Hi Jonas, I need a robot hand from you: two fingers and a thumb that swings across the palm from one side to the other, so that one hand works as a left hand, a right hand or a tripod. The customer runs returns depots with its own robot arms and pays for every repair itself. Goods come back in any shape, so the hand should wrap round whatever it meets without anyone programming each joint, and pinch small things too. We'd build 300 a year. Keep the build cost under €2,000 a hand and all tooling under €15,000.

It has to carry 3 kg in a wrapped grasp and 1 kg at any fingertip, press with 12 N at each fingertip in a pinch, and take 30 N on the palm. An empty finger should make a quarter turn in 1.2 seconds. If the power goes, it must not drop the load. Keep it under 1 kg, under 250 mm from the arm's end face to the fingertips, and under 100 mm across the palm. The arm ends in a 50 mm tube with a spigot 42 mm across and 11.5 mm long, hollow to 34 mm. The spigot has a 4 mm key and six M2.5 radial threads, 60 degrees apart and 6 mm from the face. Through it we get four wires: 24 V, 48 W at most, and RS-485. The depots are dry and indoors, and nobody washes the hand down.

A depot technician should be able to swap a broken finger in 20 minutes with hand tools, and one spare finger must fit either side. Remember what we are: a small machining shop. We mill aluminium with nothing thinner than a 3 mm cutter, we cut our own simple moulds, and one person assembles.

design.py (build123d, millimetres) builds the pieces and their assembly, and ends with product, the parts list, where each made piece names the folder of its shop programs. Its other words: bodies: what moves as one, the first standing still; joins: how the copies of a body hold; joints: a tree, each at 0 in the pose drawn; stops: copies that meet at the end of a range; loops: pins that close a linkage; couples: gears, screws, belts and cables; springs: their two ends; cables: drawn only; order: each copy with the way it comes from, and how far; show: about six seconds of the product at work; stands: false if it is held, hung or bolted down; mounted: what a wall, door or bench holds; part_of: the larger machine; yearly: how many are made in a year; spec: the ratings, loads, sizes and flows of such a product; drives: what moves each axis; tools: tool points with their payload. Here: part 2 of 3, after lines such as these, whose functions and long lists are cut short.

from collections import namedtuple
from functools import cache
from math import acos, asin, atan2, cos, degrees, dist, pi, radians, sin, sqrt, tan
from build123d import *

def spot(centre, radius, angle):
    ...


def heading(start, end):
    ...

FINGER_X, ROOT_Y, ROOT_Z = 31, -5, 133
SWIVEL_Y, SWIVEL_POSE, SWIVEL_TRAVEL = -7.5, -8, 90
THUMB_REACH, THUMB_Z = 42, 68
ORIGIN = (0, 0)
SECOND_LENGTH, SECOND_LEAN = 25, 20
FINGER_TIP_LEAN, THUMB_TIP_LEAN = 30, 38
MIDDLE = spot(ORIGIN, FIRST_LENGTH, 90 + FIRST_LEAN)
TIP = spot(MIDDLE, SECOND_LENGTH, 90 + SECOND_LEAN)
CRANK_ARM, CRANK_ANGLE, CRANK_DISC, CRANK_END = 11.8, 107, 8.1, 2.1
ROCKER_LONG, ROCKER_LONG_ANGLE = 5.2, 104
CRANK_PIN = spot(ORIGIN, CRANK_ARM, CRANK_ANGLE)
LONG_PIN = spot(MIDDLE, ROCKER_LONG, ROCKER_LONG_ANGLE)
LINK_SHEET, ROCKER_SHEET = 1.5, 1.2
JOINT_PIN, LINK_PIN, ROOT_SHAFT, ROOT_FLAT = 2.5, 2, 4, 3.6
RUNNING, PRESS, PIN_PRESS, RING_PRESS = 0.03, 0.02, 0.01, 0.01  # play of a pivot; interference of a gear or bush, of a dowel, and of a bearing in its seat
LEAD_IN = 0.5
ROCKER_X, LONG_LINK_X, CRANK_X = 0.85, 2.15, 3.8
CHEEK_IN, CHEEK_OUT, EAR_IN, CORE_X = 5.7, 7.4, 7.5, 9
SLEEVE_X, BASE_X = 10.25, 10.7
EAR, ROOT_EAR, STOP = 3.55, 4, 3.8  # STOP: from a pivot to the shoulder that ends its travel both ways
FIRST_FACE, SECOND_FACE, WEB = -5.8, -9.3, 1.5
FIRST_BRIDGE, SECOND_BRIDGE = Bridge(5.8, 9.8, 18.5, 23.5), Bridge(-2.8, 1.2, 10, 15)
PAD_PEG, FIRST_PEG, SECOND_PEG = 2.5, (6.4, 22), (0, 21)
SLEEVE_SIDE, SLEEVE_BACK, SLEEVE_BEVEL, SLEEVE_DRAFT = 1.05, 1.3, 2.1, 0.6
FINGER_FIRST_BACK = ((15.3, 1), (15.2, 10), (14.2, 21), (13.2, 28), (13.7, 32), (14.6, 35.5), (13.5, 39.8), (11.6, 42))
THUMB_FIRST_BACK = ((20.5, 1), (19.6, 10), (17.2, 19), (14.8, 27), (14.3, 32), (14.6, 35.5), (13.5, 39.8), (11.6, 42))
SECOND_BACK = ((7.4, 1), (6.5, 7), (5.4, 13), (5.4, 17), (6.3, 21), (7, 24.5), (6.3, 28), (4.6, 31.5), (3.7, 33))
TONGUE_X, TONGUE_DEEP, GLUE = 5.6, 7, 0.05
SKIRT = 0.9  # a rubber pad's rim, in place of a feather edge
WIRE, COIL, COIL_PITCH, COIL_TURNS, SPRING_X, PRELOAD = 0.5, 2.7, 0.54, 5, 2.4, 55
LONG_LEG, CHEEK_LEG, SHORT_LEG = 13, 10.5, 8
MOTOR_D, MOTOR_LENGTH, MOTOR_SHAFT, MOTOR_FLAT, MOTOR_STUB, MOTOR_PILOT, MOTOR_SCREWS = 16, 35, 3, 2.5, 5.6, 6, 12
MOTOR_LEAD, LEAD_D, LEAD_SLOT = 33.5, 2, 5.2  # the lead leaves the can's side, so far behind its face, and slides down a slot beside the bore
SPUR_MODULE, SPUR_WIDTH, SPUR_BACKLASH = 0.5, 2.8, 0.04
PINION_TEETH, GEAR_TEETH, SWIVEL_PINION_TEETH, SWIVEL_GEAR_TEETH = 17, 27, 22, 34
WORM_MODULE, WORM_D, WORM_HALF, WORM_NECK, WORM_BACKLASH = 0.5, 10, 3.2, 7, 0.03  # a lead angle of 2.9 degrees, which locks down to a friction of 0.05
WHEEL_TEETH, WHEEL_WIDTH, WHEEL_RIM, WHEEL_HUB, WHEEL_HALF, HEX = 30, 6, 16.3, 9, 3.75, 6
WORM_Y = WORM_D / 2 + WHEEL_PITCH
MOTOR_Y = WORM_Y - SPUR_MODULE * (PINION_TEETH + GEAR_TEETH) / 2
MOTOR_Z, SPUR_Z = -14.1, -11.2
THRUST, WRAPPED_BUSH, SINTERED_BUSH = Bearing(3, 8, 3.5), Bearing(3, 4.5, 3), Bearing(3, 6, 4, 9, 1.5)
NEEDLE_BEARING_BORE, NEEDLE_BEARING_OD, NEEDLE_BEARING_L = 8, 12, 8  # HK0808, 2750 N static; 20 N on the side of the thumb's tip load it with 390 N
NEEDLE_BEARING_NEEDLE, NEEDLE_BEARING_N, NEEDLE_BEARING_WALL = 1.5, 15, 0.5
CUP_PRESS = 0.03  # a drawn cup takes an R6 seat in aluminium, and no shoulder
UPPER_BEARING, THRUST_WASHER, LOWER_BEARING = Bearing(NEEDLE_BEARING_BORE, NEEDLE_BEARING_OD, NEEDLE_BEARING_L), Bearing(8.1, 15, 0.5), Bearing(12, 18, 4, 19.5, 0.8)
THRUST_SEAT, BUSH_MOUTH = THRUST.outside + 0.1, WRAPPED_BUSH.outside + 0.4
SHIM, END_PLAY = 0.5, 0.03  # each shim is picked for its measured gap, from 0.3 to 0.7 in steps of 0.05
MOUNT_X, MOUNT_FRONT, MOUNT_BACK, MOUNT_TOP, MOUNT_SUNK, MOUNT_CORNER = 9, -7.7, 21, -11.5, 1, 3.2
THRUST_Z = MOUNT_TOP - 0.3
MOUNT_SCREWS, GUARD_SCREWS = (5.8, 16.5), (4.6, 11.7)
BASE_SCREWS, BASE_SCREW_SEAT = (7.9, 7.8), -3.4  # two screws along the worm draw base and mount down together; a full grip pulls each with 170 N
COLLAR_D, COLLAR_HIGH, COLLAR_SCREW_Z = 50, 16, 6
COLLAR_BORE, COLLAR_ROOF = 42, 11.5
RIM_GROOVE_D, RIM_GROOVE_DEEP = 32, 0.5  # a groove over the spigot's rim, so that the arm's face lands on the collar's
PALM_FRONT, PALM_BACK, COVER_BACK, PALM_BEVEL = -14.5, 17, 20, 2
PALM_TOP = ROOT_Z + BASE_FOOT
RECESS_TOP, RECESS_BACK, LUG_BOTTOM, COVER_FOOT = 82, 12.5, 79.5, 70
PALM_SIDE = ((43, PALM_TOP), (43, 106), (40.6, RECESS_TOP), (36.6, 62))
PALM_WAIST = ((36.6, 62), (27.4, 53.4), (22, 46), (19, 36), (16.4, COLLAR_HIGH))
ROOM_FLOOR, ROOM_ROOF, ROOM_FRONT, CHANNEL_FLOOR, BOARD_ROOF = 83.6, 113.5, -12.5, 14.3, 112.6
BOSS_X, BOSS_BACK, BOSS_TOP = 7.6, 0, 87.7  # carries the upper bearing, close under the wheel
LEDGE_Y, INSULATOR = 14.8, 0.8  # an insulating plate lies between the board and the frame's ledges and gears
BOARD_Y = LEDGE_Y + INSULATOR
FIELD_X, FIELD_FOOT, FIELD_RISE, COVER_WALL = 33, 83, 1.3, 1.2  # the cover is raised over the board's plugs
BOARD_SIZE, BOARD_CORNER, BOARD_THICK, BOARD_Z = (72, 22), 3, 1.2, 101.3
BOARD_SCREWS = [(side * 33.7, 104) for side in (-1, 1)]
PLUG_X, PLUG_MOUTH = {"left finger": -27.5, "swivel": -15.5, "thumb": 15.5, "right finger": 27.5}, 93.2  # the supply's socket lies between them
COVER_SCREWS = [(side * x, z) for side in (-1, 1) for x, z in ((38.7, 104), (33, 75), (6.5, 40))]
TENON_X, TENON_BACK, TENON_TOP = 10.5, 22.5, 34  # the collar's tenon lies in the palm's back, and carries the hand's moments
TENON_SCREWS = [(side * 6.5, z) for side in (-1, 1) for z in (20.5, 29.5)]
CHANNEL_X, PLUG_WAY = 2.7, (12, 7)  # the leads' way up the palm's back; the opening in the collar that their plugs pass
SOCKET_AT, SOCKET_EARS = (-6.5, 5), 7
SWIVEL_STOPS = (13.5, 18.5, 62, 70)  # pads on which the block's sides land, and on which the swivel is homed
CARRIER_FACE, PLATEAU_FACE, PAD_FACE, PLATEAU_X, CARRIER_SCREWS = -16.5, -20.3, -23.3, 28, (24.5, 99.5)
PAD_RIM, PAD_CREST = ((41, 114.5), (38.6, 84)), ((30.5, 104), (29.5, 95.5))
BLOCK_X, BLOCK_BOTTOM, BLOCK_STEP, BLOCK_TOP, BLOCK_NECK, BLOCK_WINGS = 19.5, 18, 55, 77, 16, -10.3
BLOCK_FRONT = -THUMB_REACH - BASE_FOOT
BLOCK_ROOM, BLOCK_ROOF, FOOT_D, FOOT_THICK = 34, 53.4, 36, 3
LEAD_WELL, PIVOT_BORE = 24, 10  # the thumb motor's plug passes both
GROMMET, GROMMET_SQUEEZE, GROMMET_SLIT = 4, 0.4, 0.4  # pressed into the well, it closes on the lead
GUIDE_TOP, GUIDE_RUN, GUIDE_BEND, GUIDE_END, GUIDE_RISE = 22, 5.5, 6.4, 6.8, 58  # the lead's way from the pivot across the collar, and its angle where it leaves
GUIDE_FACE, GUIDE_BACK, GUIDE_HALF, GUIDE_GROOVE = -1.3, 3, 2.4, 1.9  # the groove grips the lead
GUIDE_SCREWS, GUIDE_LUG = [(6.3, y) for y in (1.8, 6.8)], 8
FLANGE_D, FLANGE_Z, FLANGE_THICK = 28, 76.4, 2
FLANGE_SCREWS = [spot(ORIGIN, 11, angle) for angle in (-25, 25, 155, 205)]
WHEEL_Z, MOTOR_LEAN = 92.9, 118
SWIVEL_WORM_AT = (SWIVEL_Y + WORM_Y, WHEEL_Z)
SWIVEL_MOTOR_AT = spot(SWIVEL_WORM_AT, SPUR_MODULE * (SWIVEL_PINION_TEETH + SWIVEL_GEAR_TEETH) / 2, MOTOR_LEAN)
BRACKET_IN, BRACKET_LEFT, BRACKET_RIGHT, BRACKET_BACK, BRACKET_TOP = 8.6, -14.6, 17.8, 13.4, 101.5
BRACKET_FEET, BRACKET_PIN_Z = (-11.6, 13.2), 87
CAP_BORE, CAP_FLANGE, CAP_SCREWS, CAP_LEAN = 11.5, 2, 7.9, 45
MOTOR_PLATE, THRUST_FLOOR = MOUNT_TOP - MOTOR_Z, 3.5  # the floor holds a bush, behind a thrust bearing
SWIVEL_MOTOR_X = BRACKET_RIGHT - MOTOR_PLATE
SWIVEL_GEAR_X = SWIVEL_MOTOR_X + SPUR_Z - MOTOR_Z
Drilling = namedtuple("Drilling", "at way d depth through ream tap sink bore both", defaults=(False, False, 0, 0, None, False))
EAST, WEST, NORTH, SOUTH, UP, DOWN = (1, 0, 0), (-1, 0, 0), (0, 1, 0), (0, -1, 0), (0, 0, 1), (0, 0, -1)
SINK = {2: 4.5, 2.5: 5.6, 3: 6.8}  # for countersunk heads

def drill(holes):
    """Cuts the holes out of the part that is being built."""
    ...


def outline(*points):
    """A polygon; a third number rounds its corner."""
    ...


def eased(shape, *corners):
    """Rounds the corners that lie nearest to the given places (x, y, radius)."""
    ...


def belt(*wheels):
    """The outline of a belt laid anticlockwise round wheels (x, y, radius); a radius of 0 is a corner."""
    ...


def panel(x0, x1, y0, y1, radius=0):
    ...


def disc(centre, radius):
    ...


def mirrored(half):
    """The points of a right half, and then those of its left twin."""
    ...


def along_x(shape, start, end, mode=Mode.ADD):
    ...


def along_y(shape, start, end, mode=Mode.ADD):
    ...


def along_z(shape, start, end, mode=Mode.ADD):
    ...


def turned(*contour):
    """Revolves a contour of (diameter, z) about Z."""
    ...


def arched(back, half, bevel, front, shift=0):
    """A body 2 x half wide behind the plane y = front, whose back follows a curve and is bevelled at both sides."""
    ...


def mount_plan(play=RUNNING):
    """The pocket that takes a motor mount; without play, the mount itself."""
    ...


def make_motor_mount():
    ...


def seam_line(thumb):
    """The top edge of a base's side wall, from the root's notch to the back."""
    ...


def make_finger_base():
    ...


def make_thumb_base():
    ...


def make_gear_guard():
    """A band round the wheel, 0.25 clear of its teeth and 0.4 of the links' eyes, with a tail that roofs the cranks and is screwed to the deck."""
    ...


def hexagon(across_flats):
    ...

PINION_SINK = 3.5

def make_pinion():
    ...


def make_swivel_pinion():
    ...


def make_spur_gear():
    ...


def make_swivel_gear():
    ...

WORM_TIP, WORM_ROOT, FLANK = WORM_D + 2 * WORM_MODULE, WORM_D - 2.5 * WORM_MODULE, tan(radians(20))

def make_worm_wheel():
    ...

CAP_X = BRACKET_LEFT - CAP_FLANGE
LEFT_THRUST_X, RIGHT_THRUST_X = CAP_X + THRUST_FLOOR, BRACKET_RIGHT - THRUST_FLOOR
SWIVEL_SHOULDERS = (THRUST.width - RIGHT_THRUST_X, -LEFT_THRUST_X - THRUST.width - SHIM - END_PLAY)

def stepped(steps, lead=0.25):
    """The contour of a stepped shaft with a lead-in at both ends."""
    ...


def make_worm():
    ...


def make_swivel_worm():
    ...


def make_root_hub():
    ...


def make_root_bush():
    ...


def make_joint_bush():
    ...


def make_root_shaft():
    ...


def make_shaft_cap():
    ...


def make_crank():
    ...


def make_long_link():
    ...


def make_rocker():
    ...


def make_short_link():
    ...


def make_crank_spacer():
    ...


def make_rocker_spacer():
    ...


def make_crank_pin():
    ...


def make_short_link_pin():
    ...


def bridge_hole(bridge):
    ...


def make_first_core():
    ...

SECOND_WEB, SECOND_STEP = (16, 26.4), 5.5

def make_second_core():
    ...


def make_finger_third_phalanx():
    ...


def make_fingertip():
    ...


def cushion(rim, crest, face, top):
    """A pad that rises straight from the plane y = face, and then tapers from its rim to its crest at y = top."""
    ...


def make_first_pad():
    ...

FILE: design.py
def make_second_pad():
    with BuildPart() as pad:  # kept short, to clear the first pad when the middle joint is shut
        cushion(panel(-CORE_X, CORE_X, SECOND_WEB[0], SECOND_WEB[1] - 0.4, 1.5), panel(-7, 7, 17.3, 22.6, 1.2), SECOND_FACE, -12.7)
        along_y(disc(SECOND_PEG, PAD_PEG / 2 - GLUE), SECOND_FACE, SECOND_FACE + WEB - 0.3)
    return pad.part


# ---- Sleeves: channels that slip over the cores from the back, each held by one screw in a bridge; their walls shut in the joint pins

CUP_FLOOR = 1.2


def first_sleeve_edge(thumb):
    """The free edge of a first sleeve's side wall, from its lowest point over the front to its highest."""
    notch, knuckle = ROOT_EAR + 0.1, 5.35
    seam = [(y - 0.2, z + 0.35) for y, z in seam_line(thumb)[:2]] + [(24, 11) if thumb else (24, 11.2)]
    with BuildSketch() as side:
        add(outline((0, 1.4), *seam[1:], (24, MIDDLE[1] + knuckle - 0.6), spot(MIDDLE, knuckle, 88), MIDDLE, (FIRST_FACE, 28), (FIRST_FACE, notch + 0.2), (0, notch)))
        add(belt((*MIDDLE, knuckle), (-4.3, 31, 0), (FIRST_FACE, 28, 0), (0, 20, 0)))
        Circle(notch, mode=Mode.SUBTRACT)
    return side.face()


def second_sleeve_edge():
    return outline((10.5, 2.3), (10.5, 28.6), (1, 30), (-6, 31.8, 3), (-10, 29.8), (-10, 13.6), (-4.1, 11.7), (0.7, 8.2), (3.4, 5.1))


def sleeve_layout(kind):
    """Back curve, outline of the side walls and the bridge."""
    if kind == "second":
        return SECOND_BACK, second_sleeve_edge(), SECOND_BRIDGE
    return THUMB_FIRST_BACK if kind == "thumb" else FINGER_FIRST_BACK, first_sleeve_edge(kind == "thumb"), FIRST_BRIDGE


@cache
def sleeve_forms(kind):
    """The sleeve filled solid, with its screw cup; and the room inside it, with its boss."""
    back, edge, bridge = sleeve_layout(kind)
    low, seat, slope = bridge.back, bridge.back + CUP_FLOOR, tan(radians(SLEEVE_DRAFT))
    drafted = lambda half: outline(*mirrored([(half + 15 * slope, -15), (half - 25 * slope, 25)]))
    about_screw = lambda *contour: Plane((0, 0, bridge_hole(bridge).at[2]), z_dir=NORTH) * Solid.revolve(Plane.XZ * outline(*contour), 360, Axis.Z)
    with BuildPart() as filled:
        add(arched(back, SLEEVE_X + 0.5, SLEEVE_BEVEL + 0.5, -12))
        along_z(drafted(SLEEVE_X), -5, 50, Mode.INTERSECT)
        along_x(edge, -12, 12, Mode.INTERSECT)
        add(about_screw((0, low - 1), (1.15, low - 1), (1.15, seat), (2.15, seat), (2.4, seat + 14), (0, seat + 14)), mode=Mode.SUBTRACT)
    with BuildPart() as room:
        add(arched(back, SLEEVE_X - 0.5, SLEEVE_BEVEL, -12, SLEEVE_BACK))
        along_z(drafted(SLEEVE_X - SLEEVE_SIDE), -5, 50, Mode.INTERSECT)
        add(about_screw((0, low), (3.2, low), (3.45, low + 14), (0, low + 14)), mode=Mode.SUBTRACT)
    return filled.part, room.part


def sleeve(kind):
    filled, room = sleeve_forms(kind)
    with BuildPart() as shell:
        add(filled)
        add(room, mode=Mode.SUBTRACT)
    return shell.part


def make_finger_sleeve():
    return sleeve("finger")


def make_thumb_sleeve():
    return sleeve("thumb")


def make_second_sleeve():
    return sleeve("second")


def leg_angle(pivot, edge, hand):
    """The way a spring's leg runs from the back of its coil over the front edge of a bridge."""
    return heading(pivot, edge) + hand * degrees(asin((COIL + WIRE / 2) / dist(pivot, edge)))


CHEEK_EDGE = (SECOND_BRIDGE.front, SECOND_BRIDGE.low - 0.5)  # beside the cheek, in the cutter's round corner
# Each spring: the ways of its inner and outer leg, and their lengths
MIDDLE_LEGS = (leg_angle(MIDDLE, (FIRST_BRIDGE.front, FIRST_BRIDGE.high), -1), leg_angle(ORIGIN, CHEEK_EDGE, 1) + SECOND_LEAN, LONG_LEG, CHEEK_LEG)
TIP_LEGS = (leg_angle((0, SECOND_LENGTH), (SECOND_BRIDGE.front, SECOND_BRIDGE.high), -1) + SECOND_LEAN, 90 + FINGER_TIP_LEAN, LONG_LEG - 1.5, SHORT_LEG)


def coil_wrap(legs):
    return 360 * COIL_TURNS + (legs[1] - legs[0] - 180) % 360


def leg_tips(legs):
    """Both tips of a spring whose coil begins on +X and rises along Z."""
    wrap = coil_wrap(legs)
    return (COIL, -legs[2], 0), (*spot(spot(ORIGIN, COIL, wrap), legs[3], wrap + 90), COIL_PITCH * wrap / 360)


def torsion_spring(legs):
    first, last = leg_tips(legs)
    with BuildPart() as spring:
        along_z(disc(ORIGIN, COIL + WIRE / 2 + 0.01), -WIRE / 2 - 0.01, last[2] + WIRE / 2 + 0.01)
        for tip, foot in ((first, (COIL, 0, 0)), (last, (*spot(ORIGIN, COIL, coil_wrap(legs)), last[2]))):
            add(Solid.make_cylinder(WIRE / 2, dist(foot, tip), Plane(foot, z_dir=Vector(tip) - Vector(foot))))
        along_z(disc(ORIGIN, COIL - WIRE / 2 - 0.01), -1, 5, Mode.SUBTRACT)
    return spring.part


def make_middle_spring():
    return torsion_spring(MIDDLE_LEGS)


def make_tip_spring():
    return torsion_spring(TIP_LEGS)


# ======== Palm, in the hand's own frame


def palm_outline(inset=0):
    """The palm seen from the front, its sides drawn in by inset."""
    side, waist = ([(x - inset, z) for x, z in points] for points in (PALM_SIDE, PALM_WAIST))
    with BuildSketch() as shape:
        with BuildLine():
            Polyline(*side)
            Spline(*waist)
            mirror(about=Plane.YZ)
            Line(side[0], (-side[0][0], side[0][1]))
            Line(waist[-1], (-waist[-1][0], waist[-1][1]))
        make_face()
    return shape.face()


@cache
def palm_skin():
    """Frame and back cover as one body, bevelled along the front and back of its sides."""
    stations = ((PALM_FRONT, 1.2), (PALM_FRONT + 1.2, 0), (COVER_BACK - PALM_BEVEL, 0), (COVER_BACK, PALM_BEVEL))
    return Solid.make_loft([(Plane.XZ.offset(-y) * palm_outline(inset)).outer_wire() for y, inset in stations], ruled=True)


FRAME_BACK_HOLES = [
    *[Drilling((x, LEDGE_Y, z), SOUTH, 2, 5.5, tap=4.7) for x, z in BOARD_SCREWS],
    *[Drilling((x, PALM_BACK, z), SOUTH, 2, 4.6, tap=3.8) for x, z in COVER_SCREWS if z > COVER_FOOT],
    *[Drilling((x, PALM_BACK, z), SOUTH, d, PALM_BACK - RECESS_BACK, through=True, tap=PALM_BACK - RECESS_BACK)
      for d, places in ((2, COVER_SCREWS), (3, TENON_SCREWS)) for x, z in places if z < COVER_FOOT],
]
FRONT_WALL = ROOM_FRONT - PALM_FRONT
BRACKET_SCREW_HOLES = [Drilling((x, PALM_FRONT, WHEEL_Z), NORTH, 2.7, FRONT_WALL, through=True, sink=SINK[2.5]) for x in BRACKET_FEET]
FRAME_FRONT_HOLES = [
    *[Drilling((side * CARRIER_SCREWS[0], PALM_FRONT, CARRIER_SCREWS[1]), NORTH, 2.4, FRONT_WALL, through=True) for side in (-1, 1)],
    *[Drilling((x, PALM_FRONT, BRACKET_PIN_Z), NORTH, LINK_PIN + RUNNING, FRONT_WALL, through=True, ream=True) for x in BRACKET_FEET], *BRACKET_SCREW_HOLES,
]
SEAT_HOLES = ((MOUNT_SCREWS, 2.5, 5.4, 4.5), (BASE_SCREWS, 2, 5.9, 5.1))  # in a mount's seat: place, thread, depth, and depth of the thread
FRAME_TOP_HOLES = [Drilling((finger * FINGER_X + side * x, ROOT_Y + y, PALM_TOP - MOUNT_SUNK), DOWN, d, depth, tap=tap) for (x, y), d, depth, tap in SEAT_HOLES for finger in (-1, 1) for side in (-1, 1)]
FRAME_BEARING_HOLE = Drilling((0, SWIVEL_Y, LUG_BOTTOM), UP, UPPER_BEARING.outside - CUP_PRESS, BOSS_TOP - LUG_BOTTOM, through=True, ream=True, sink=UPPER_BEARING.outside + 0.6)


def wheel_window():
    return panel(-7.3, 7.3, BOSS_TOP, WHEEL_Z + 14, 3.2)


def cover_bed(foot, play=0):
    """The palm's back is sunk for the cover, and down its middle for the cover's tongue and the collar's tenon."""
    half = TENON_X + RUNNING - play
    return outline(*mirrored([(half, foot), (half, COVER_FOOT + play, 3.2 + play), (50, COVER_FOOT + play), (50, PALM_TOP - play / 2)]))


def lead_slot(reach):
    """Beside a motor's bore, in a digit's frame, out to that distance from its axis."""
    return belt((0, MOTOR_Y, LEAD_SLOT / 2), (0, MOTOR_Y + reach - LEAD_SLOT / 2, LEAD_SLOT / 2))


def make_palm_frame():
    with BuildSketch() as recess:
        with BuildLine():
            Polyline((45, 4), (45, PALM_FRONT), (-45, PALM_FRONT), (-45, 4))
            floor = Line((-25, RECESS_BACK), (25, RECESS_BACK))
            TangentArc(floor @ 1, (45, 4), tangent=(1, 0))
            TangentArc(floor @ 0, (-45, 4), tangent=(-1, 0))
        make_face()
    lug = outline(*mirrored([(10.5, LUG_BOTTOM), (12.5, RECESS_TOP, 3.2), (16, RECESS_TOP), (16, RECESS_TOP + 1)]))
    room = outline(*mirrored([(30.5, ROOM_FLOOR, 3.2), (30.5, 106, 3.2), (21.6, 106), (21.6, ROOM_ROOF, 3.1)]))
    boss = outline(*mirrored([(BOSS_X + 4, ROOM_FLOOR - 1), (BOSS_X + 4, ROOM_FLOOR), (BOSS_X, ROOM_FLOOR, 3.1), (BOSS_X, BOSS_TOP)]))
    channel = outline((-CHANNEL_X, COLLAR_HIGH), (CHANNEL_X, COLLAR_HIGH), (CHANNEL_X, COVER_FOOT - 6), (PLUG_X["thumb"] + CHANNEL_X, RECESS_TOP - 2, 3.2),
                      (PLUG_X["thumb"] + CHANNEL_X, ROOM_FLOOR + 2), (-CHANNEL_X, ROOM_FLOOR + 2))
    stop, finger_slot = panel(*SWIVEL_STOPS, 1), lead_slot(12.5)
    with BuildPart() as frame:
        add(palm_skin())
        along_y(cover_bed(COLLAR_HIGH), PALM_BACK, COVER_BACK, Mode.SUBTRACT)
        along_z(recess.sketch, COLLAR_HIGH, RECESS_TOP, Mode.SUBTRACT)
        along_y(lug, PALM_FRONT, RECESS_BACK)
        for pad in (stop, stop.mirror(Plane.YZ)):
            along_y(pad, SWIVEL_Y + BLOCK_X, RECESS_BACK)
        # Rooms for the drives, the board and the leads
        along_y(room, ROOM_FRONT, PALM_BACK, Mode.SUBTRACT)
        along_y(panel(-BOARD_SIZE[0] / 2 - 0.5, BOARD_SIZE[0] / 2 + 0.5, ROOM_FLOOR, BOARD_ROOF, 3.2), LEDGE_Y, PALM_BACK, Mode.SUBTRACT)
        along_y(channel, CHANNEL_FLOOR, PALM_BACK, Mode.SUBTRACT)
        along_y(boss, ROOM_FRONT, BOSS_BACK)
        along_y(wheel_window(), PALM_FRONT, ROOM_FRONT, Mode.SUBTRACT)
        for x in (-FINGER_X, FINGER_X):
            along_z(Pos(x, ROOT_Y) * mount_plan(), PALM_TOP - MOUNT_SUNK, PALM_TOP, Mode.SUBTRACT)
            along_z(disc((x, ROOT_Y + MOTOR_Y), MOTOR_D / 2 + 0.25), ROOM_FLOOR, PALM_TOP, Mode.SUBTRACT)
            along_z(Pos(x, ROOT_Y) * finger_slot, ROOM_FLOOR + 0.6, PALM_TOP, Mode.SUBTRACT)
        drill([*FRAME_BACK_HOLES, *FRAME_FRONT_HOLES, *FRAME_TOP_HOLES, FRAME_BEARING_HOLE])
    return frame.part


COVER_HOLES = [Drilling((x, COVER_BACK, z), SOUTH, 2.2, COVER_BACK - PALM_BACK, through=True, sink=SINK[2]) for x, z in COVER_SCREWS]


def field(wall):
    return panel(-FIELD_X - wall, FIELD_X + wall, FIELD_FOOT - wall, BOARD_ROOF + wall, 3.2 + wall)


def make_back_cover():
    hollow = outline(*mirrored([(28.5, COVER_FOOT + 2.5, 3.2), (28.5, 79), (36.1, 82, 3.2), (36.1, BOARD_ROOF, 3.2)]))
    with BuildPart() as cover:
        add(palm_skin())
        along_y(cover_bed(TENON_TOP + 0.2, 0.1), PALM_BACK, COVER_BACK, Mode.INTERSECT)
        along_y(field(COVER_WALL), COVER_BACK, COVER_BACK + FIELD_RISE)
        chamfer(cover.edges().group_by(Axis.Y)[-1], LEAD_IN)
        along_y(hollow, PALM_BACK, COVER_BACK - COVER_WALL, Mode.SUBTRACT)
        along_y(field(0), PALM_BACK, COVER_BACK + FIELD_RISE - COVER_WALL, Mode.SUBTRACT)
        drill(COVER_HOLES)
    return cover.part


def pad_outline(corners, radius, inset=0):
    (top_x, top), (bottom_x, bottom) = corners
    return outline(*mirrored([(bottom_x - inset, bottom + inset, radius), (top_x - inset, top - inset, radius)]))


def plateau(play=0):
    return panel(-PLATEAU_X - play, PLATEAU_X + play, PAD_CREST[1][1] - play, PAD_CREST[0][1] + play, 3 + play)


CARRIER_HOLES = [Drilling((side * CARRIER_SCREWS[0], PALM_FRONT, CARRIER_SCREWS[1]), SOUTH, 1.7, PALM_FRONT - PLATEAU_FACE, through=True) for side in (-1, 1)]


def make_pad_carrier():
    with BuildPart() as carrier:
        along_y(pad_outline(PAD_RIM, 5), CARRIER_FACE, PALM_FRONT)
        along_y(plateau(), PLATEAU_FACE, CARRIER_FACE)
        along_y(panel(-6.5, 6.5, WHEEL_Z - 4, WHEEL_Z + 4, 3.2), PALM_FRONT - 1.35, PALM_FRONT, Mode.SUBTRACT)  # clears the swivel's wheel
        drill(CARRIER_HOLES)
    return carrier.part


@cache
def palm_pad_skin():
    """The palm pad as a whole, with a band of four lens-shaped grooves on each slope."""
    with BuildPart() as skin:
        cushion(pad_outline(PAD_RIM, 4.6, 0.6), pad_outline(PAD_CREST, 2), CARRIER_FACE, PAD_FACE)
        for edge, way, halves in ((0, -1, (21, 25, 24, 22)), (1, 1, (15, 18, 20, 19))):
            rim, crest = Vector(0, CARRIER_FACE - SKIRT, PAD_RIM[edge][1] + 0.6 * way), Vector(0, PAD_FACE, PAD_CREST[edge][1])
            outward = Vector(EAST).cross(crest - rim).normalized() * way
            for k, half in enumerate(halves):
                with BuildSketch() as lens:
                    with BuildLine():
                        ThreePointArc((-half, 0.2), (0, 1.05), (half, 0.2))
                        Polyline((half, 0.2), (half, 0), (-half, 0), (-half, 0.2))
                    make_face()
                add(Pos(rim + (crest - rim) * (0.24 + 0.21 * k) + outward * 0.3) * Solid.revolve(lens.face(), 360, Axis.X), mode=Mode.SUBTRACT)
    return skin.part


def make_palm_pad():
    with BuildPart() as pad:
        add(palm_pad_skin())
        along_y(plateau(GLUE), PLATEAU_FACE - GLUE, CARRIER_FACE, Mode.SUBTRACT)
    return pad.part


COLLAR_PLATE = COLLAR_HIGH - COLLAR_ROOF
COLLAR_BEARING_HOLE = Drilling((0, SWIVEL_Y, COLLAR_HIGH), DOWN, LOWER_BEARING.outside - RING_PRESS, COLLAR_PLATE, through=True, ream=True, sink=LOWER_BEARING.outside + 0.6)
SOCKET_HOLES = [Drilling((SOCKET_AT[0] + side * SOCKET_EARS, SOCKET_AT[1], COLLAR_ROOF), UP, 2, COLLAR_PLATE, through=True, tap=COLLAR_PLATE) for side in (-1, 1)]
GUIDE_SEAT_HOLES = [Drilling((x, y, COLLAR_ROOF), UP, 2, COLLAR_PLATE, through=True, tap=COLLAR_PLATE) for x, y in GUIDE_SCREWS]
TENON_HOLES = [Drilling((x, TENON_BACK, z), SOUTH, 3.2, TENON_BACK - PALM_BACK, through=True, sink=SINK[3]) for x, z in TENON_SCREWS]
COLLAR_SIDE_HOLES = [Drilling((*spot(ORIGIN, COLLAR_D / 2, angle), COLLAR_SCREW_Z), (*spot(ORIGIN, -1, angle), 0), 2.7, 4.2, through=True, sink=6)
                     for angle in range(0, 360, 60)]
KEY_NOTCH = (4, 3)
COLLAR_CONTOUR = ((0, COLLAR_HIGH), (0, COLLAR_ROOF), (RIM_GROOVE_D, COLLAR_ROOF), (RIM_GROOVE_D, COLLAR_ROOF + RIM_GROOVE_DEEP),
                  (COLLAR_BORE, COLLAR_ROOF + RIM_GROOVE_DEEP), (COLLAR_BORE, LEAD_IN), (COLLAR_BORE + 2 * LEAD_IN, 0),
                  (COLLAR_D - 2 * LEAD_IN, 0), (COLLAR_D, LEAD_IN), (COLLAR_D, COLLAR_HIGH - 0.3), (COLLAR_D - 0.6, COLLAR_HIGH))


def make_collar():
    with BuildPart() as collar:  # the bore, 42 H7, takes the arm's hollow spigot, 11.5 long with a bore of 34, and the notch its key
        turned(*COLLAR_CONTOUR)
        along_z(panel(-TENON_X, TENON_X, PALM_BACK, TENON_BACK, 1.2), COLLAR_HIGH, TENON_TOP)
        chamfer(collar.edges().group_by(Axis.Z)[-1], LEAD_IN)
        along_z(panel(-PLUG_WAY[0] / 2, PLUG_WAY[0] / 2, PALM_BACK - PLUG_WAY[1], PALM_BACK - 0.1, 3.1), COLLAR_ROOF, COLLAR_HIGH, Mode.SUBTRACT)
        along_z(panel(-KEY_NOTCH[0] / 2, KEY_NOTCH[0] / 2, COLLAR_BORE / 2 - 1, COLLAR_D), 0, KEY_NOTCH[1], Mode.SUBTRACT)
        drill([COLLAR_BEARING_HOLE, *SOCKET_HOLES, *GUIDE_SEAT_HOLES, *TENON_HOLES, *COLLAR_SIDE_HOLES])
    return collar.part


GUIDE_FOOT = COLLAR_ROOF - GUIDE_LUG
GUIDE_HOLES = [Drilling((x, y, GUIDE_FOOT), UP, 2.2, GUIDE_LUG, through=True) for x, y in GUIDE_SCREWS]
GUIDE_KNEE, GUIDE_HEEL = (SWIVEL_Y + GUIDE_BEND, GUIDE_RUN + GUIDE_BEND), (GUIDE_END, GUIDE_RUN + GUIDE_BEND)  # centres of its two bends


def guide_band(half):
    """A band along the lead's way: down the swivel's axis, across the collar, and up toward the palm's channel."""
    with BuildSketch() as band:
        with BuildLine():
            for side in (-half, half):
                Line((SWIVEL_Y - side, GUIDE_TOP), spot(GUIDE_KNEE, GUIDE_BEND + side, 180))
                CenterArc(GUIDE_KNEE, GUIDE_BEND + side, 180, 90)
                Line(spot(GUIDE_KNEE, GUIDE_BEND + side, 270), spot(GUIDE_HEEL, GUIDE_BEND + side, 270))
                CenterArc(GUIDE_HEEL, GUIDE_BEND + side, 270, GUIDE_RISE)
            Line((SWIVEL_Y - half, GUIDE_TOP), (SWIVEL_Y + half, GUIDE_TOP))
            Line(*[spot(GUIDE_HEEL, GUIDE_BEND + side, 270 + GUIDE_RISE) for side in (-half, half)])
        make_face()
    return band.face()


def make_lead_guide():
    body, groove = guide_band(GUIDE_HALF), guide_band(GUIDE_GROOVE / 2)
    (x, near), (_, far) = GUIDE_SCREWS
    with BuildPart() as guide:  # stands still in the hollow pivot, and holds the thumb's lead clear of it and of the arm's spigot
        along_x(body, GUIDE_FACE, GUIDE_BACK)
        along_x(panel(near - 2.5, far + 2.5, GUIDE_FOOT, COLLAR_ROOF), GUIDE_BACK, x + 2.5)
        along_x(groove, GUIDE_FACE, LEAD_D / 2, Mode.SUBTRACT)
        drill(GUIDE_HOLES)
    return guide.part


# ======== Thumb block and swivel; the block's origin is on the swivel axis and its thumb points to -Y

THUMB_MOTOR_Z = THUMB_Z - MOTOR_Y
THUMB_MOTOR_END = -THUMB_REACH - MOTOR_Z + MOTOR_LENGTH
CHIN_X, CHIN_FRONT, CHIN_TOP, CHIN_BLEND = 17.3, -28, 38.6, 2
BLOCK_HOLES = [
    *[Drilling((side * x, BLOCK_FRONT + MOUNT_SUNK, THUMB_Z - y), NORTH, d, depth, tap=tap) for (x, y), d, depth, tap in SEAT_HOLES for side in (-1, 1)],
    *[Drilling((x, y, FLANGE_Z), DOWN, 2, 5.6, tap=4.7) for x, y in FLANGE_SCREWS],
    Drilling((0, 0, BLOCK_ROOF), UP, LEAD_WELL, 11),
]


def make_thumb_block():
    def shoulder_cut(side, z, drop):
        front = BLOCK_FRONT + drop
        points = ((CHIN_X, -35), (25, -35), (25, front + 2.4), (BLOCK_X + 0.2, front + 2.4), (CHIN_X, front))
        return Plane.XY.offset(z) * outline(*[(side * x, y) for x, y in points])

    with BuildSketch() as drum:
        add(outline(*mirrored([(BLOCK_X - 1, BLOCK_FRONT), (BLOCK_X, BLOCK_FRONT + 1), (BLOCK_X, 0)])))
        Circle(BLOCK_X)
    with BuildSketch() as head:
        add(outline(*mirrored([(BLOCK_X - 1, BLOCK_FRONT), (BLOCK_X, BLOCK_FRONT + 1), (BLOCK_X, BLOCK_WINGS)])))
        Circle(BLOCK_NECK)
    head, thumb_foot = eased(head.sketch, (-12, BLOCK_WINGS, 3.2), (12, BLOCK_WINGS, 3.2)), Pos(0, THUMB_Z) * Rot(0, 0, 180)
    with BuildPart() as block:
        along_y(panel(-CHIN_X, CHIN_X, BLOCK_BOTTOM, CHIN_TOP), CHIN_FRONT, BLOCK_FRONT)
        fillet(block.edges().group_by(Axis.Y)[0].sort_by(Axis.Z)[:-1], CHIN_BLEND)
        along_z(drum.sketch, BLOCK_BOTTOM, BLOCK_STEP)
        along_z(head, BLOCK_STEP, BLOCK_TOP)
        for side in (-1, 1):
            loft([shoulder_cut(side, z, drop) for z, drop in ((BLOCK_BOTTOM - 1, 3), (32, 3), (40, 2.3), (47, 0.7), (54, -2.2))], ruled=True, mode=Mode.SUBTRACT)
        # Seats and rooms
        along_y(thumb_foot * mount_plan(), BLOCK_FRONT, BLOCK_FRONT + MOUNT_SUNK, Mode.SUBTRACT)
        along_y(thumb_foot * lead_slot(14.5), BLOCK_FRONT, -5, Mode.SUBTRACT)
        along_y(disc((0, THUMB_MOTOR_Z), MOTOR_D / 2 + 0.25), BLOCK_FRONT, THUMB_MOTOR_END + 1, Mode.SUBTRACT)
        along_z(disc(ORIGIN, BLOCK_ROOM / 2), BLOCK_BOTTOM, BLOCK_ROOF, Mode.SUBTRACT)
        along_z(disc(ORIGIN, FOOT_D / 2), BLOCK_BOTTOM, BLOCK_BOTTOM + FOOT_THICK, Mode.SUBTRACT)
        along_z(disc(ORIGIN, FLANGE_D / 2 + 0.03), FLANGE_Z, BLOCK_TOP, Mode.SUBTRACT)
        drill(BLOCK_HOLES)
    return block.part


THUMB_LEAD_Y, GROMMET_Z = THUMB_MOTOR_END - MOTOR_LENGTH + MOTOR_LEAD, THUMB_MOTOR_Z - MOTOR_D / 2 - GROMMET


def grommet_outline():
    slit = panel(-GROMMET_SLIT / 2, GROMMET_SLIT / 2, THUMB_LEAD_Y, LEAD_WELL)
    return (disc(ORIGIN, (LEAD_WELL + GROMMET_SQUEEZE) / 2) - disc((0, THUMB_LEAD_Y), LEAD_D / 2) - slit).face()


def make_lead_grommet():
    shape = grommet_outline()
    with BuildPart() as grommet:  # lies against the thumb's motor, and keeps the coil's pull and twist off the lead's exit
        along_z(shape, 0, GROMMET)
    return grommet.part


PIVOT_SEAT = COLLAR_HIGH + LOWER_BEARING.lip
PIVOT_SHOULDER = PIVOT_SEAT + SHIM
FOOT_STEPS = ((LOWER_BEARING.bore, PIVOT_SEAT - LOWER_BEARING.width, PIVOT_SHOULDER), (14, PIVOT_SHOULDER, BLOCK_BOTTOM), (FOOT_D + 0.04, BLOCK_BOTTOM, BLOCK_BOTTOM + FOOT_THICK))
FOOT_HOLE = Drilling((0, 0, FOOT_STEPS[0][1]), UP, PIVOT_BORE, FOOT_STEPS[-1][2] - FOOT_STEPS[0][1], through=True, sink=PIVOT_BORE + 0.6, both=True)


def make_block_foot():
    contour = stepped(FOOT_STEPS, 0.3)
    with BuildPart() as foot:  # hollow lower pivot, pressed into the block; it turns round the lead's guide
        turned((0, contour[0][1]), *contour, (0, contour[-1][1]))
        drill([FOOT_HOLE])
    return foot.part


SWIVEL_SEAT, CLIP_Z = LUG_BOTTOM - THRUST_WASHER.width - END_PLAY, WHEEL_Z + WHEEL_HALF + 0.05
SWIVEL_TOP = CLIP_Z + 1.4
SWIVEL_CONTOUR = ((FLANGE_D - 0.4, FLANGE_Z), (FLANGE_D, FLANGE_Z + 0.2), (FLANGE_D, FLANGE_Z + FLANGE_THICK), (THRUST_WASHER.outside, FLANGE_Z + FLANGE_THICK),
                  (THRUST_WASHER.outside, SWIVEL_SEAT), (UPPER_BEARING.bore, SWIVEL_SEAT), (UPPER_BEARING.bore, BOSS_TOP), (7.6, BOSS_TOP + 0.8), (7.6, CLIP_Z - 1),
                  (HEX - 0.4, CLIP_Z), (4.5, CLIP_Z), (4.5, SWIVEL_TOP - 0.2), (4.1, SWIVEL_TOP))
FLANGE_HOLES = [Drilling((x, y, FLANGE_Z + FLANGE_THICK), DOWN, 2.2, FLANGE_THICK, through=True, sink=SINK[2]) for x, y in FLANGE_SCREWS]
CLIP_GROOVE, RACE_RELIEF = (3.2, 0.7), (7.8, 0.7)  # diameter and width


def make_swivel_shaft():
    with BuildPart() as shaft:  # the needles run on its journal, which is case-hardened and ground
        turned((0, FLANGE_Z), *SWIVEL_CONTOUR, (0, SWIVEL_TOP))
        along_z(disc(ORIGIN, 5) - disc(ORIGIN, RACE_RELIEF[0] / 2), SWIVEL_SEAT, SWIVEL_SEAT + RACE_RELIEF[1], Mode.SUBTRACT)
        along_z(disc(ORIGIN, 5) - hexagon(HEX - RUNNING), WHEEL_Z - WHEEL_HALF, CLIP_Z, Mode.SUBTRACT)
        along_z(disc(ORIGIN, 5) - disc(ORIGIN, CLIP_GROOVE[0] / 2), CLIP_Z, CLIP_Z + CLIP_GROOVE[1], Mode.SUBTRACT)
        drill(FLANGE_HOLES)
    return shaft.part

BRACKET_BORES = [
    Drilling((BRACKET_LEFT, *SWIVEL_WORM_AT), EAST, CAP_BORE, 9.5, through=True, ream=True, sink=CAP_BORE + 2 * LEAD_IN),
    Drilling((BRACKET_LEFT, *SWIVEL_WORM_AT), EAST, WRAPPED_BUSH.outside, BRACKET_RIGHT - BRACKET_LEFT, through=True, ream=True,
             bore=(THRUST_SEAT, RIGHT_THRUST_X - BRACKET_LEFT), sink=BUSH_MOUTH, both=True),
]
BRACKET_HOLES = [
    *[Drilling((BRACKET_LEFT, *spot(SWIVEL_WORM_AT, side * CAP_SCREWS, CAP_LEAN)), EAST, 2, 5.6, tap=4.8) for side in (-1, 1)],
    Drilling((BRACKET_RIGHT, *SWIVEL_MOTOR_AT), WEST, MOTOR_PILOT + 0.05, MOTOR_PLATE, through=True),
    *[Drilling((BRACKET_RIGHT, *spot(SWIVEL_MOTOR_AT, side * MOTOR_SCREWS / 2, 0)), WEST, 2.2, MOTOR_PLATE, through=True, sink=SINK[2]) for side in (-1, 1)],
]
BRACKET_FOOT_HOLES = [
    *[Drilling((x, ROOM_FRONT, WHEEL_Z), NORTH, 2.5, 7.6, tap=6.8) for x in BRACKET_FEET],
    *[Drilling((x, ROOM_FRONT, BRACKET_PIN_Z), NORTH, LINK_PIN - PIN_PRESS, 4.8, ream=True, sink=2.4) for x in BRACKET_FEET],
]


def make_swivel_bracket():
    foot, floor, front = ROOM_FLOOR + 1.1, WHEEL_Z - WORM_TIP / 2 - 0.5, BOSS_BACK + 2.4
    walls = panel(ROOM_FRONT, BRACKET_BACK, foot, BRACKET_TOP)
    with BuildPart() as bracket:
        along_x(walls, BRACKET_LEFT, SWIVEL_MOTOR_X)
        along_x(disc(SWIVEL_MOTOR_AT, MOTOR_D / 2 + 1), BRACKET_LEFT, SWIVEL_MOTOR_X, Mode.SUBTRACT)
        # The motor's plate reaches back to the ledges, and bears the board's insulator beside the gear
        along_x(outline((ROOM_FRONT, foot), (LEDGE_Y, foot), (LEDGE_Y, BRACKET_TOP), (5, ROOM_ROOF - 2), (ROOM_FRONT, ROOM_ROOF - 2)), SWIVEL_MOTOR_X, BRACKET_RIGHT)
        along_z(panel(-BRACKET_IN, BRACKET_IN, ROOM_FRONT - 4, SWIVEL_WORM_AT[0] + WORM_TIP / 2 + 0.5, 3.1), floor, BRACKET_TOP, Mode.SUBTRACT)
        along_z(panel(-BRACKET_IN, BRACKET_IN, ROOM_FRONT - 4, front, 3.1), foot, floor, Mode.SUBTRACT)
        drill(BRACKET_BORES + BRACKET_HOLES + BRACKET_FOOT_HOLES)
    return bracket.part


CAP_HIGH = -BRACKET_IN - 0.3 - CAP_X
WORM_CAP_BORE = Drilling((0, 0, CAP_HIGH), DOWN, WRAPPED_BUSH.outside, CAP_HIGH, through=True, ream=True, bore=(THRUST_SEAT, CAP_HIGH - THRUST_FLOOR), sink=BUSH_MOUTH, both=True)
WORM_CAP_HOLES = [Drilling((side * CAP_SCREWS, 0, 0), UP, 2.2, CAP_FLANGE, through=True, sink=SINK[2]) for side in (-1, 1)]


def make_worm_cap():
    pilot, ear = (CAP_BORE - RUNNING) / 2, 2.8
    flange = belt((CAP_SCREWS, 0, ear), (0, 0, pilot + 0.1), (-CAP_SCREWS, 0, ear), (0, 0, pilot + 0.1))
    with BuildPart() as cap:
        along_z(flange, 0, CAP_FLANGE)
        along_z(disc(ORIGIN, pilot), CAP_FLANGE, CAP_HIGH)
        chamfer(cap.edges().group_by(Axis.Z)[-1], LEAD_IN)
        drill([WORM_CAP_BORE, *WORM_CAP_HOLES])
    return cap.part


BOARD_HOLES = [Drilling((-x, z - BOARD_Z, BOARD_THICK), DOWN, 2.2, BOARD_THICK, through=True) for x, z in BOARD_SCREWS]


def board_outline():
    return panel(-BOARD_SIZE[0] / 2, BOARD_SIZE[0] / 2, -BOARD_SIZE[1] / 2, BOARD_SIZE[1] / 2, BOARD_CORNER)


def make_control_board():
    with BuildPart() as board:
        along_z(board_outline(), 0, BOARD_THICK)
        drill(BOARD_HOLES)
    return board.part


def insulator_outline():
    return (board_outline() - [disc(hole.at[:2], 1.2) for hole in BOARD_HOLES]).face()


def make_board_insulator():
    shape = insulator_outline()
    with BuildPart() as plate:
        along_z(shape, 0, INSULATOR)
    return plate.part


# ======== Bought parts


def make_gear_motor():
    can = MOTOR_D
    with BuildPart() as motor:  # two-stage planetary head, iron-cored outer-rotor motor and encoder in one can; its face is z = 0
        turned((0, -MOTOR_LENGTH), (can - 1, -MOTOR_LENGTH), (can, 0.5 - MOTOR_LENGTH), (can, -30.2), (can - 0.4, -30), (can, -29.8),
               (can, -14.2), (can - 0.4, -14), (can, -13.8), (can, 0), (MOTOR_PILOT, 0), (MOTOR_PILOT, 1), (0, 1))
        drill([Drilling((0, 0, 1), DOWN, MOTOR_SHAFT + 0.04, 6.05, through=True),
               *[Drilling((side * MOTOR_SCREWS / 2, 0, 0), DOWN, 2, 3.5, through=True) for side in (-1, 1)]])
    return motor.part


def make_motor_shaft():
    with BuildPart() as shaft:
        turned((0, -5), (MOTOR_SHAFT, -5), (MOTOR_SHAFT, MOTOR_STUB - 0.25), (MOTOR_SHAFT - 0.5, MOTOR_STUB), (0, MOTOR_STUB))
        along_z(panel(MOTOR_FLAT - MOTOR_SHAFT / 2, MOTOR_SHAFT, -MOTOR_SHAFT, MOTOR_SHAFT), SPUR_Z - MOTOR_Z + (PINION_SINK - MOTOR_SHAFT) / 2, MOTOR_STUB, Mode.SUBTRACT)
    return shaft.part


def race(bearing):
    return bearing.bore + (bearing.outside - bearing.bore) / 3


@cache
def outer_ring(bearing):
    """With its shields; its flange stands on z = 0."""
    _, outside, width, flange, lip = bearing
    shield, inside = race(bearing) + 0.06, outside - (outside - bearing.bore) / 4
    with BuildPart() as ring:
        turned((shield, 0.2), (inside, 0.2), (inside, 0), (flange, 0), (flange, lip), (outside, lip), (outside, width), (inside, width), (inside, width - 0.2), (shield, width - 0.2))
    return ring.part


@cache
def inner_ring(bearing):
    with BuildPart() as ring:
        turned((bearing.bore, 0.15), (bearing.bore + 0.3, 0), (race(bearing), 0), (race(bearing), bearing.width), (bearing.bore + 0.3, bearing.width), (bearing.bore, bearing.width - 0.15))
    return ring.part


def make_needle_bearing_cup():
    with BuildPart() as cup:
        Cylinder(NEEDLE_BEARING_OD / 2, NEEDLE_BEARING_L)
        fillet(cup.edges().filter_by(GeomType.CIRCLE), 0.8 * NEEDLE_BEARING_WALL)  # drawn and rolled over
        Cylinder(NEEDLE_BEARING_OD / 2 - NEEDLE_BEARING_WALL, NEEDLE_BEARING_L - 2 * NEEDLE_BEARING_WALL, mode=Mode.SUBTRACT)
        Cylinder(NEEDLE_BEARING_BORE / 2 + 0.2 * NEEDLE_BEARING_NEEDLE, NEEDLE_BEARING_L, mode=Mode.SUBTRACT)  # the lips keep the cage in
    return Pos(0, 0, NEEDLE_BEARING_L / 2) * cup.part


def make_needle_bearing_needles():
    middle, room = (NEEDLE_BEARING_BORE + NEEDLE_BEARING_NEEDLE) / 2, NEEDLE_BEARING_L - 2 * NEEDLE_BEARING_WALL
    with BuildPart() as needles:
        Cylinder(middle + 0.25 * NEEDLE_BEARING_NEEDLE, room - 0.2)  # the cage
        Cylinder(middle - 0.2 * NEEDLE_BEARING_NEEDLE, room, mode=Mode.SUBTRACT)
        with PolarLocations(middle, NEEDLE_BEARING_N):
            Cylinder(NEEDLE_BEARING_NEEDLE / 2 - 0.01, room - 0.4 * NEEDLE_BEARING_NEEDLE - 0.6)
    return Pos(0, 0, NEEDLE_BEARING_L / 2) * needles.part


def make_thrust_seat():
    """The housing washer of a thrust ball bearing, with its cage of balls."""
    bore, outside = THRUST.bore + 0.2, THRUST.outside
    with BuildPart() as seat:
        turned((bore, 0), (outside, 0), (outside, 1), (7.2, 1), (7.2, THRUST.width - 1), (3.8, THRUST.width - 1), (3.8, 1), (bore, 1))
    return seat.part


@cache
def washer(bore, outside, thick):
    with BuildPart() as ring:
        turned((bore, 0), (outside, 0), (outside, thick), (bore, thick))
    return ring.part


def make_worm_bush():
    bore, outside, width = WRAPPED_BUSH[:3]
    with BuildPart() as tube:
        turned((bore, 0.2), (bore + 0.4, 0), (outside - 0.4, 0), (outside, 0.5), (outside, width - 0.5), (outside - 0.4, width), (bore + 0.4, width), (bore, width - 0.2))
    return tube.part


def make_flanged_worm_bush():
    bore, outside, width, flange, lip = SINTERED_BUSH
    with BuildPart() as tube:  # its flange stands on z = 0
        turned((bore, lip - width), (outside, lip - width), (outside, 0), (flange, 0), (flange, lip), (bore, lip))
        rims = tube.edges().filter_by(GeomType.CIRCLE).group_by(Axis.Z)
        chamfer(rims[0] + rims[-1], 0.2)
    return tube.part


@cache
def dowel(d, length):
    with BuildPart() as pin:  # ISO 2338 and DIN 6325, chamfered alike at both ends
        Cylinder(d / 2, length, align=(Align.CENTER, Align.CENTER, Align.MIN))
        chamfer(pin.edges().filter_by(GeomType.CIRCLE), d / 10)
    return pin.part


def screw(d, length, head, socket, deep, point=None):
    """A screw whose head is a contour of (diameter, z); socket: the key's size, or 0 for a cross recess."""
    top, (tip, taper) = head[-1][1], point or (0.76 * d, 0.12 * d)
    with BuildPart() as part:
        turned((0, -length), (tip, -length), (d, taper - length), *head, (0, top))
        if socket:
            along_z(hexagon(socket), top - deep, top, Mode.SUBTRACT)
        else:
            along_z(panel(-d / 2, d / 2, -d / 8, d / 8) + panel(-d / 8, d / 8, -d / 2, d / 2), top - deep, top, Mode.SUBTRACT)
    return part.part


@cache
def countersunk(d, length):
    return screw(d, length, [(d, -0.62 * d), (2.24 * d, 0)], {2: 1.3, 2.5: 1.5, 3: 2}[d], 0.44 * d)  # ISO 10642


@cache
def cap_screw(d, length):
    head, key = {2: (3.8, 1.5), 2.5: (4.5, 2)}[d]  # ISO 4762
    return screw(d, length, [(d, 0), (head, 0), (head, 0.9 * d), (head - 0.15 * d, d)], key, 0.55 * d)


@cache
def pan_screw(d, length):
    head, high = {1.6: (3.2, 1.3), 2: (4, 1.6)}[d]  # ISO 7045
    return screw(d, length, [(d, 0), (head, 0), (head, 0.45 * high), (0.6 * head, high)], 0, 0.6 * high)


@cache
def set_screw(d, length):
    return screw(d, length, [(d, 0)], 0.45 * d, 0.75 * d)  # ISO 4026


@cache
def tapping_screw(length):
    return screw(2.2, length, [(2.2, 0), (4.2, 0), (4.2, 1.06), (2.8, 1.83)], 0, 1, point=(0.4, 1.76))


def make_clip():
    with BuildPart() as clip:  # DIN 6799, for a groove of 3.2
        along_z(disc(ORIGIN, 3.5) - disc(ORIGIN, 1.6) - outline((-1.35, 0), (1.35, 0), (1.35, -1.2), (2.1, -4), (-2.1, -4), (-1.35, -1.2)), 0, 0.6)
    return clip.part


SOCKET_EAR, SOCKET_CAP, SOCKET_HIGH, SOCKET_BOOT = 1.5, 4.5, 9, (2.8, 4.2, -2.2)


def make_wrist_socket():
    with BuildPart() as socket:  # keyed, four poles, mouth down; its back is z = 0. Its terminals are potted in its cap, which the lead leaves through a boot
        along_z(panel(-SOCKET_EARS - 2.2, SOCKET_EARS + 2.2, -2.6, 2.6, 2), -SOCKET_EAR, 0)
        along_z(panel(-4.6, 4.6, -3, 3, 0.6), -SOCKET_HIGH, 0)
        along_y(disc((SOCKET_BOOT[0], SOCKET_BOOT[2]), 1.5), 0, SOCKET_BOOT[1])
        along_z(outline((-3.9, -2.2), (3.9, -2.2), (3.9, 1), (2.7, 2.2), (-3.9, 2.2)), -SOCKET_HIGH, -SOCKET_CAP, Mode.SUBTRACT)
        for x in (-2.7, -0.9, 0.9, 2.7):
            along_z(disc((x, 0), 0.35), 0.7 - SOCKET_HIGH, -SOCKET_CAP)
        drill([Drilling((side * SOCKET_EARS, 0, 0), DOWN, 2.2, SOCKET_EAR, through=True) for side in (-1, 1)])
    return socket.part


# A board's socket lies on z = 0 with its mouth at y = 0; its plug stands out toward -Y
Connector = namedtuple("Connector", "wide deep high plug out")
MOTOR_CONNECTOR, SUPPLY_CONNECTOR = Connector(10, 4.25, 2.9, 9, 2), Connector(11.25, 6.1, 2, 8.5, 2)


def plug_nose(connector, grip=0):
    """Its cut corner is the key. The plug's sides grip in the socket."""
    half, top = connector.plug / 2 - 0.3 + grip, connector.high - 0.4
    return outline((-half, 0.4), (half, 0.4), (half, top - 0.6), (half - 0.6, top), (-half, top))


@cache
def board_socket(connector):
    with BuildPart() as socket:
        along_y(panel(-connector.wide / 2, connector.wide / 2, 0, connector.high), 0, connector.deep)
        along_y(plug_nose(connector), 0, connector.deep - 1.2, Mode.SUBTRACT)
    return socket.part


@cache
def lead_plug(connector):
    with BuildPart() as plug:
        along_y(panel(-connector.plug / 2, connector.plug / 2, 0.1, connector.high), -connector.out, 0)
        along_y(plug_nose(connector, PRESS / 2), 0, connector.deep - 1.25)
    return plug.part


# ======== Places


def across(x, at=ORIGIN, angle=0):
    """A place on a pivot that runs along X, for a piece whose own axis is Z."""
    return Plane.YZ.offset(x).location * Pos(*at) * Rot(0, 0, angle)


def seated(holes, frames=(Location(),), sunk=0):
    """The places of the screws in these holes."""
    return [frame * Plane(Vector(hole.at) + Vector(hole.way) * (hole.bore[1] if hole.bore else sunk), z_dir=-Vector(hole.way)).location for frame in frames for hole in holes]


def worm_angle(wheel_angle):
    """How a worm is turned when its groove takes a tooth of the wheel."""
    return 270 - WHEEL_TEETH * wheel_angle


def in_digits(*places):
    return [digit * place for digit in DIGITS for place in places]


FLIP = Rot(180, 0, 0)
BLOCK = Location((0, SWIVEL_Y, 0), (0, 0, SWIVEL_POSE))
FINGERS = [Location((side * FINGER_X, ROOT_Y, ROOT_Z)) for side in (-1, 1)]
THUMB = BLOCK * Location((0, -THUMB_REACH, THUMB_Z), (90, 0, 180))
DIGITS = [*FINGERS, THUMB]
SWIVEL_SET = Plane((0, SWIVEL_Y, WHEEL_Z), x_dir=UP, z_dir=WEST).location  # lies to its wheel and worm as a digit's frame does
SECOND = Location((0, *MIDDLE), (SECOND_LEAN, 0, 0))
FINGER_THIRD, THUMB_THIRD = (Location((0, *TIP), (lean, 0, 0)) for lean in (FINGER_TIP_LEAN, THUMB_TIP_LEAN))
HUB = across(0, ORIGIN, CRANK_ANGLE)
SHAFT_PLACES = [*[finger * HUB for finger in FINGERS], THUMB * HUB * FLIP]
CAP_PLACES = [place * FLIP for place in SHAFT_PLACES]
SWIVEL_MOTOR = across(SWIVEL_MOTOR_X, SWIVEL_MOTOR_AT, 180)  # its lead points down
MOTOR_PLACES = [*in_digits(Pos(0, MOTOR_Y, MOTOR_Z)), SWIVEL_MOTOR]
PINION_TURN = Rot(0, 0, 90)  # tooth to gap
MOTOR_SHAFT_PLACES = [*in_digits(Pos(0, MOTOR_Y, MOTOR_Z) * PINION_TURN), across(SWIVEL_MOTOR_X, SWIVEL_MOTOR_AT, MOTOR_LEAN + 180 / SWIVEL_PINION_TEETH)]
PINION_PLACES = [place * Pos(0, 0, SPUR_Z - MOTOR_Z) for place in MOTOR_SHAFT_PLACES]
WORM_CAP = across(CAP_X, SWIVEL_WORM_AT, CAP_LEAN)
THRUST_PLACES = [*in_digits(Pos(0, WORM_Y, THRUST_Z)), across(RIGHT_THRUST_X, SWIVEL_WORM_AT) * FLIP, across(LEFT_THRUST_X, SWIVEL_WORM_AT)]
WRAPPED_BUSH_PLACES = [*in_digits(Pos(0, WORM_Y, THRUST_Z - 0.1) * FLIP), across(BRACKET_RIGHT, SWIVEL_WORM_AT) * FLIP, WORM_CAP]
WORM_SHIM_PLACES = [*in_digits(Pos(0, WORM_Y, WORM_HALF)), across(-SWIVEL_SHOULDERS[1], SWIVEL_WORM_AT) * FLIP]
LOWER_BEARING_PLACE, UPPER_BEARING_PLACE = BLOCK * Pos(0, 0, PIVOT_SEAT) * FLIP, BLOCK * Pos(0, 0, BOSS_TOP - UPPER_BEARING.width)
MIDDLE_SPRING, TIP_SPRING = across(SPRING_X, MIDDLE, MIDDLE_LEGS[0] + 90), across(SPRING_X, TIP, TIP_LEGS[0] + 90)
BOARD = Plane((0, BOARD_Y, BOARD_Z), x_dir=WEST, z_dir=NORTH).location
SUPPLY_PLACE, *PLUG_PLACES = [BOARD * Pos(-x, PLUG_MOUTH - BOARD_Z, BOARD_THICK) for x in (0, *PLUG_X.values())]
SOCKET = Pos(*SOCKET_AT, COLLAR_ROOF)


def facing(at):
    """The places of a pivot's left and right bush."""
    return [across(0, at) * FLIP, across(0, at)]


def rivet_places(at):
    """Each rivet goes in from its digit's free side."""
    return [FINGERS[0] * across(0, at) * FLIP, *[digit * across(0, at) for digit in DIGITS[1:]]]


def pair(inner, thickness, at, angle):
    return in_digits(across(-inner - thickness, at, angle), across(inner, at, angle))


if __name__ == "__main__":
    finger_base, finger_sleeve, finger_third, finger_tip = make_finger_base(), make_finger_sleeve(), make_finger_third_phalanx(), make_fingertip()
    mount, motor, motor_shaft, pinion, gear = make_motor_mount(), make_gear_motor(), make_motor_shaft(), make_pinion(), make_spur_gear()
    root_worm, wheel, hub, root_shaft, shaft_cap, guard = make_worm(), make_worm_wheel(), make_root_hub(), make_root_shaft(), make_shaft_cap(), make_gear_guard()
    crank, long_link, rocker, short_link = make_crank(), make_long_link(), make_rocker(), make_short_link()
    crank_spacer, crank_pin, rocker_spacer, short_link_pin = make_crank_spacer(), make_crank_pin(), make_rocker_spacer(), make_short_link_pin()
    first_core, first_pad, second_core, second_pad, second_sleeve = make_first_core(), make_first_pad(), make_second_core(), make_second_pad(), make_second_sleeve()
    root_bush, joint_bush, worm_bush, flanged_bush = make_root_bush(), make_joint_bush(), make_worm_bush(), make_flanged_worm_bush()
    middle_spring, tip_spring, thrust_seat = make_middle_spring(), make_tip_spring(), make_thrust_seat()
    assembly = Compound(children=[
        Location() * make_palm_frame(),  # Palm frame-1
        Location() * make_back_cover(),  # Back cover-1
        Location() * make_pad_carrier(),  # Pad carrier-1
        Location() * make_palm_pad(),  # Palm pad-1
        Location() * make_collar(),  # Collar-1
        SOCKET * make_wrist_socket(),  # Wrist socket-1
        BOARD * make_control_board(),  # Control board-1
        BOARD * Pos(0, 0, -INSULATOR) * make_board_insulator(),  # Board insulator-1
        SUPPLY_PLACE * board_socket(SUPPLY_CONNECTOR),  # Supply socket-1
        SUPPLY_PLACE * lead_plug(SUPPLY_CONNECTOR),  # Supply plug-1
        *[place * board_socket(MOTOR_CONNECTOR) for place in PLUG_PLACES],  # Motor socket
        *[place * lead_plug(MOTOR_CONNECTOR) for place in PLUG_PLACES],  # Motor plug
        BLOCK * make_thumb_block(),  # Thumb block-1
        BLOCK * make_block_foot(),  # Block foot-1
        BLOCK * Pos(0, 0, GROMMET_Z) * make_lead_grommet(),  # Lead grommet-1
        Location() * make_lead_guide(),  # Lead guide-1
        BLOCK * make_swivel_shaft(),  # Swivel shaft-1
        BLOCK * Pos(0, 0, CLIP_Z) * make_clip(),  # Wheel clip-1
        Location() * make_swivel_bracket(),  # Swivel bracket-1
        SWIVEL_SET * Pos(0, WORM_Y) * Rot(0, 0, worm_angle(SWIVEL_POSE - 90)) * make_swivel_worm(),  # Swivel worm-1
        WORM_CAP * make_worm_cap(),  # Worm cap-1
        across(SWIVEL_GEAR_X + SPUR_WIDTH, SWIVEL_WORM_AT, MOTOR_LEAN) * FLIP * make_swivel_gear(),  # Swivel gear-1
        PINION_PLACES[-1] * make_swivel_pinion(),  # Swivel pinion-1
        *[place * finger_base for place in FINGERS],  # Finger base
        THUMB * make_thumb_base(),  # Thumb base-1
        *[place * mount for place in DIGITS],  # Motor mount
        *[place * motor for place in MOTOR_PLACES],  # Gear motor
        *[place * motor_shaft for place in MOTOR_SHAFT_PLACES],  # Motor shaft
        *[place * pinion for place in PINION_PLACES[:-1]],  # Pinion
        *[place * gear for place in in_digits(Pos(0, WORM_Y, SPUR_Z) * PINION_TURN)],  # Spur gear
        *[place * root_worm for place in in_digits(Pos(0, WORM_Y) * Rot(0, 0, worm_angle(CRANK_ANGLE)))],  # Worm
        *[place * wheel for place in [*in_digits(HUB), BLOCK * Pos(0, 0, WHEEL_Z)]],  # Worm wheel
        *[place * hub for place in in_digits(HUB)],  # Root hub
        *[place * root_shaft for place in SHAFT_PLACES],  # Root shaft
        *[place * shaft_cap for place in CAP_PLACES],  # Shaft cap
        *[place * guard for place in DIGITS],  # Gear guard
        *[place * crank for place in in_digits(HUB * FLIP * Pos(0, 0, CRANK_X), HUB * Pos(0, 0, CRANK_X))],  # Crank
        *[place * long_link for place in pair(LONG_LINK_X, LINK_SHEET, CRANK_PIN, heading(CRANK_PIN, LONG_PIN))],  # Long link
        *[place * rocker for place in pair(ROCKER_X, ROCKER_SHEET, MIDDLE, ROCKER_LONG_ANGLE)],  # Rocker
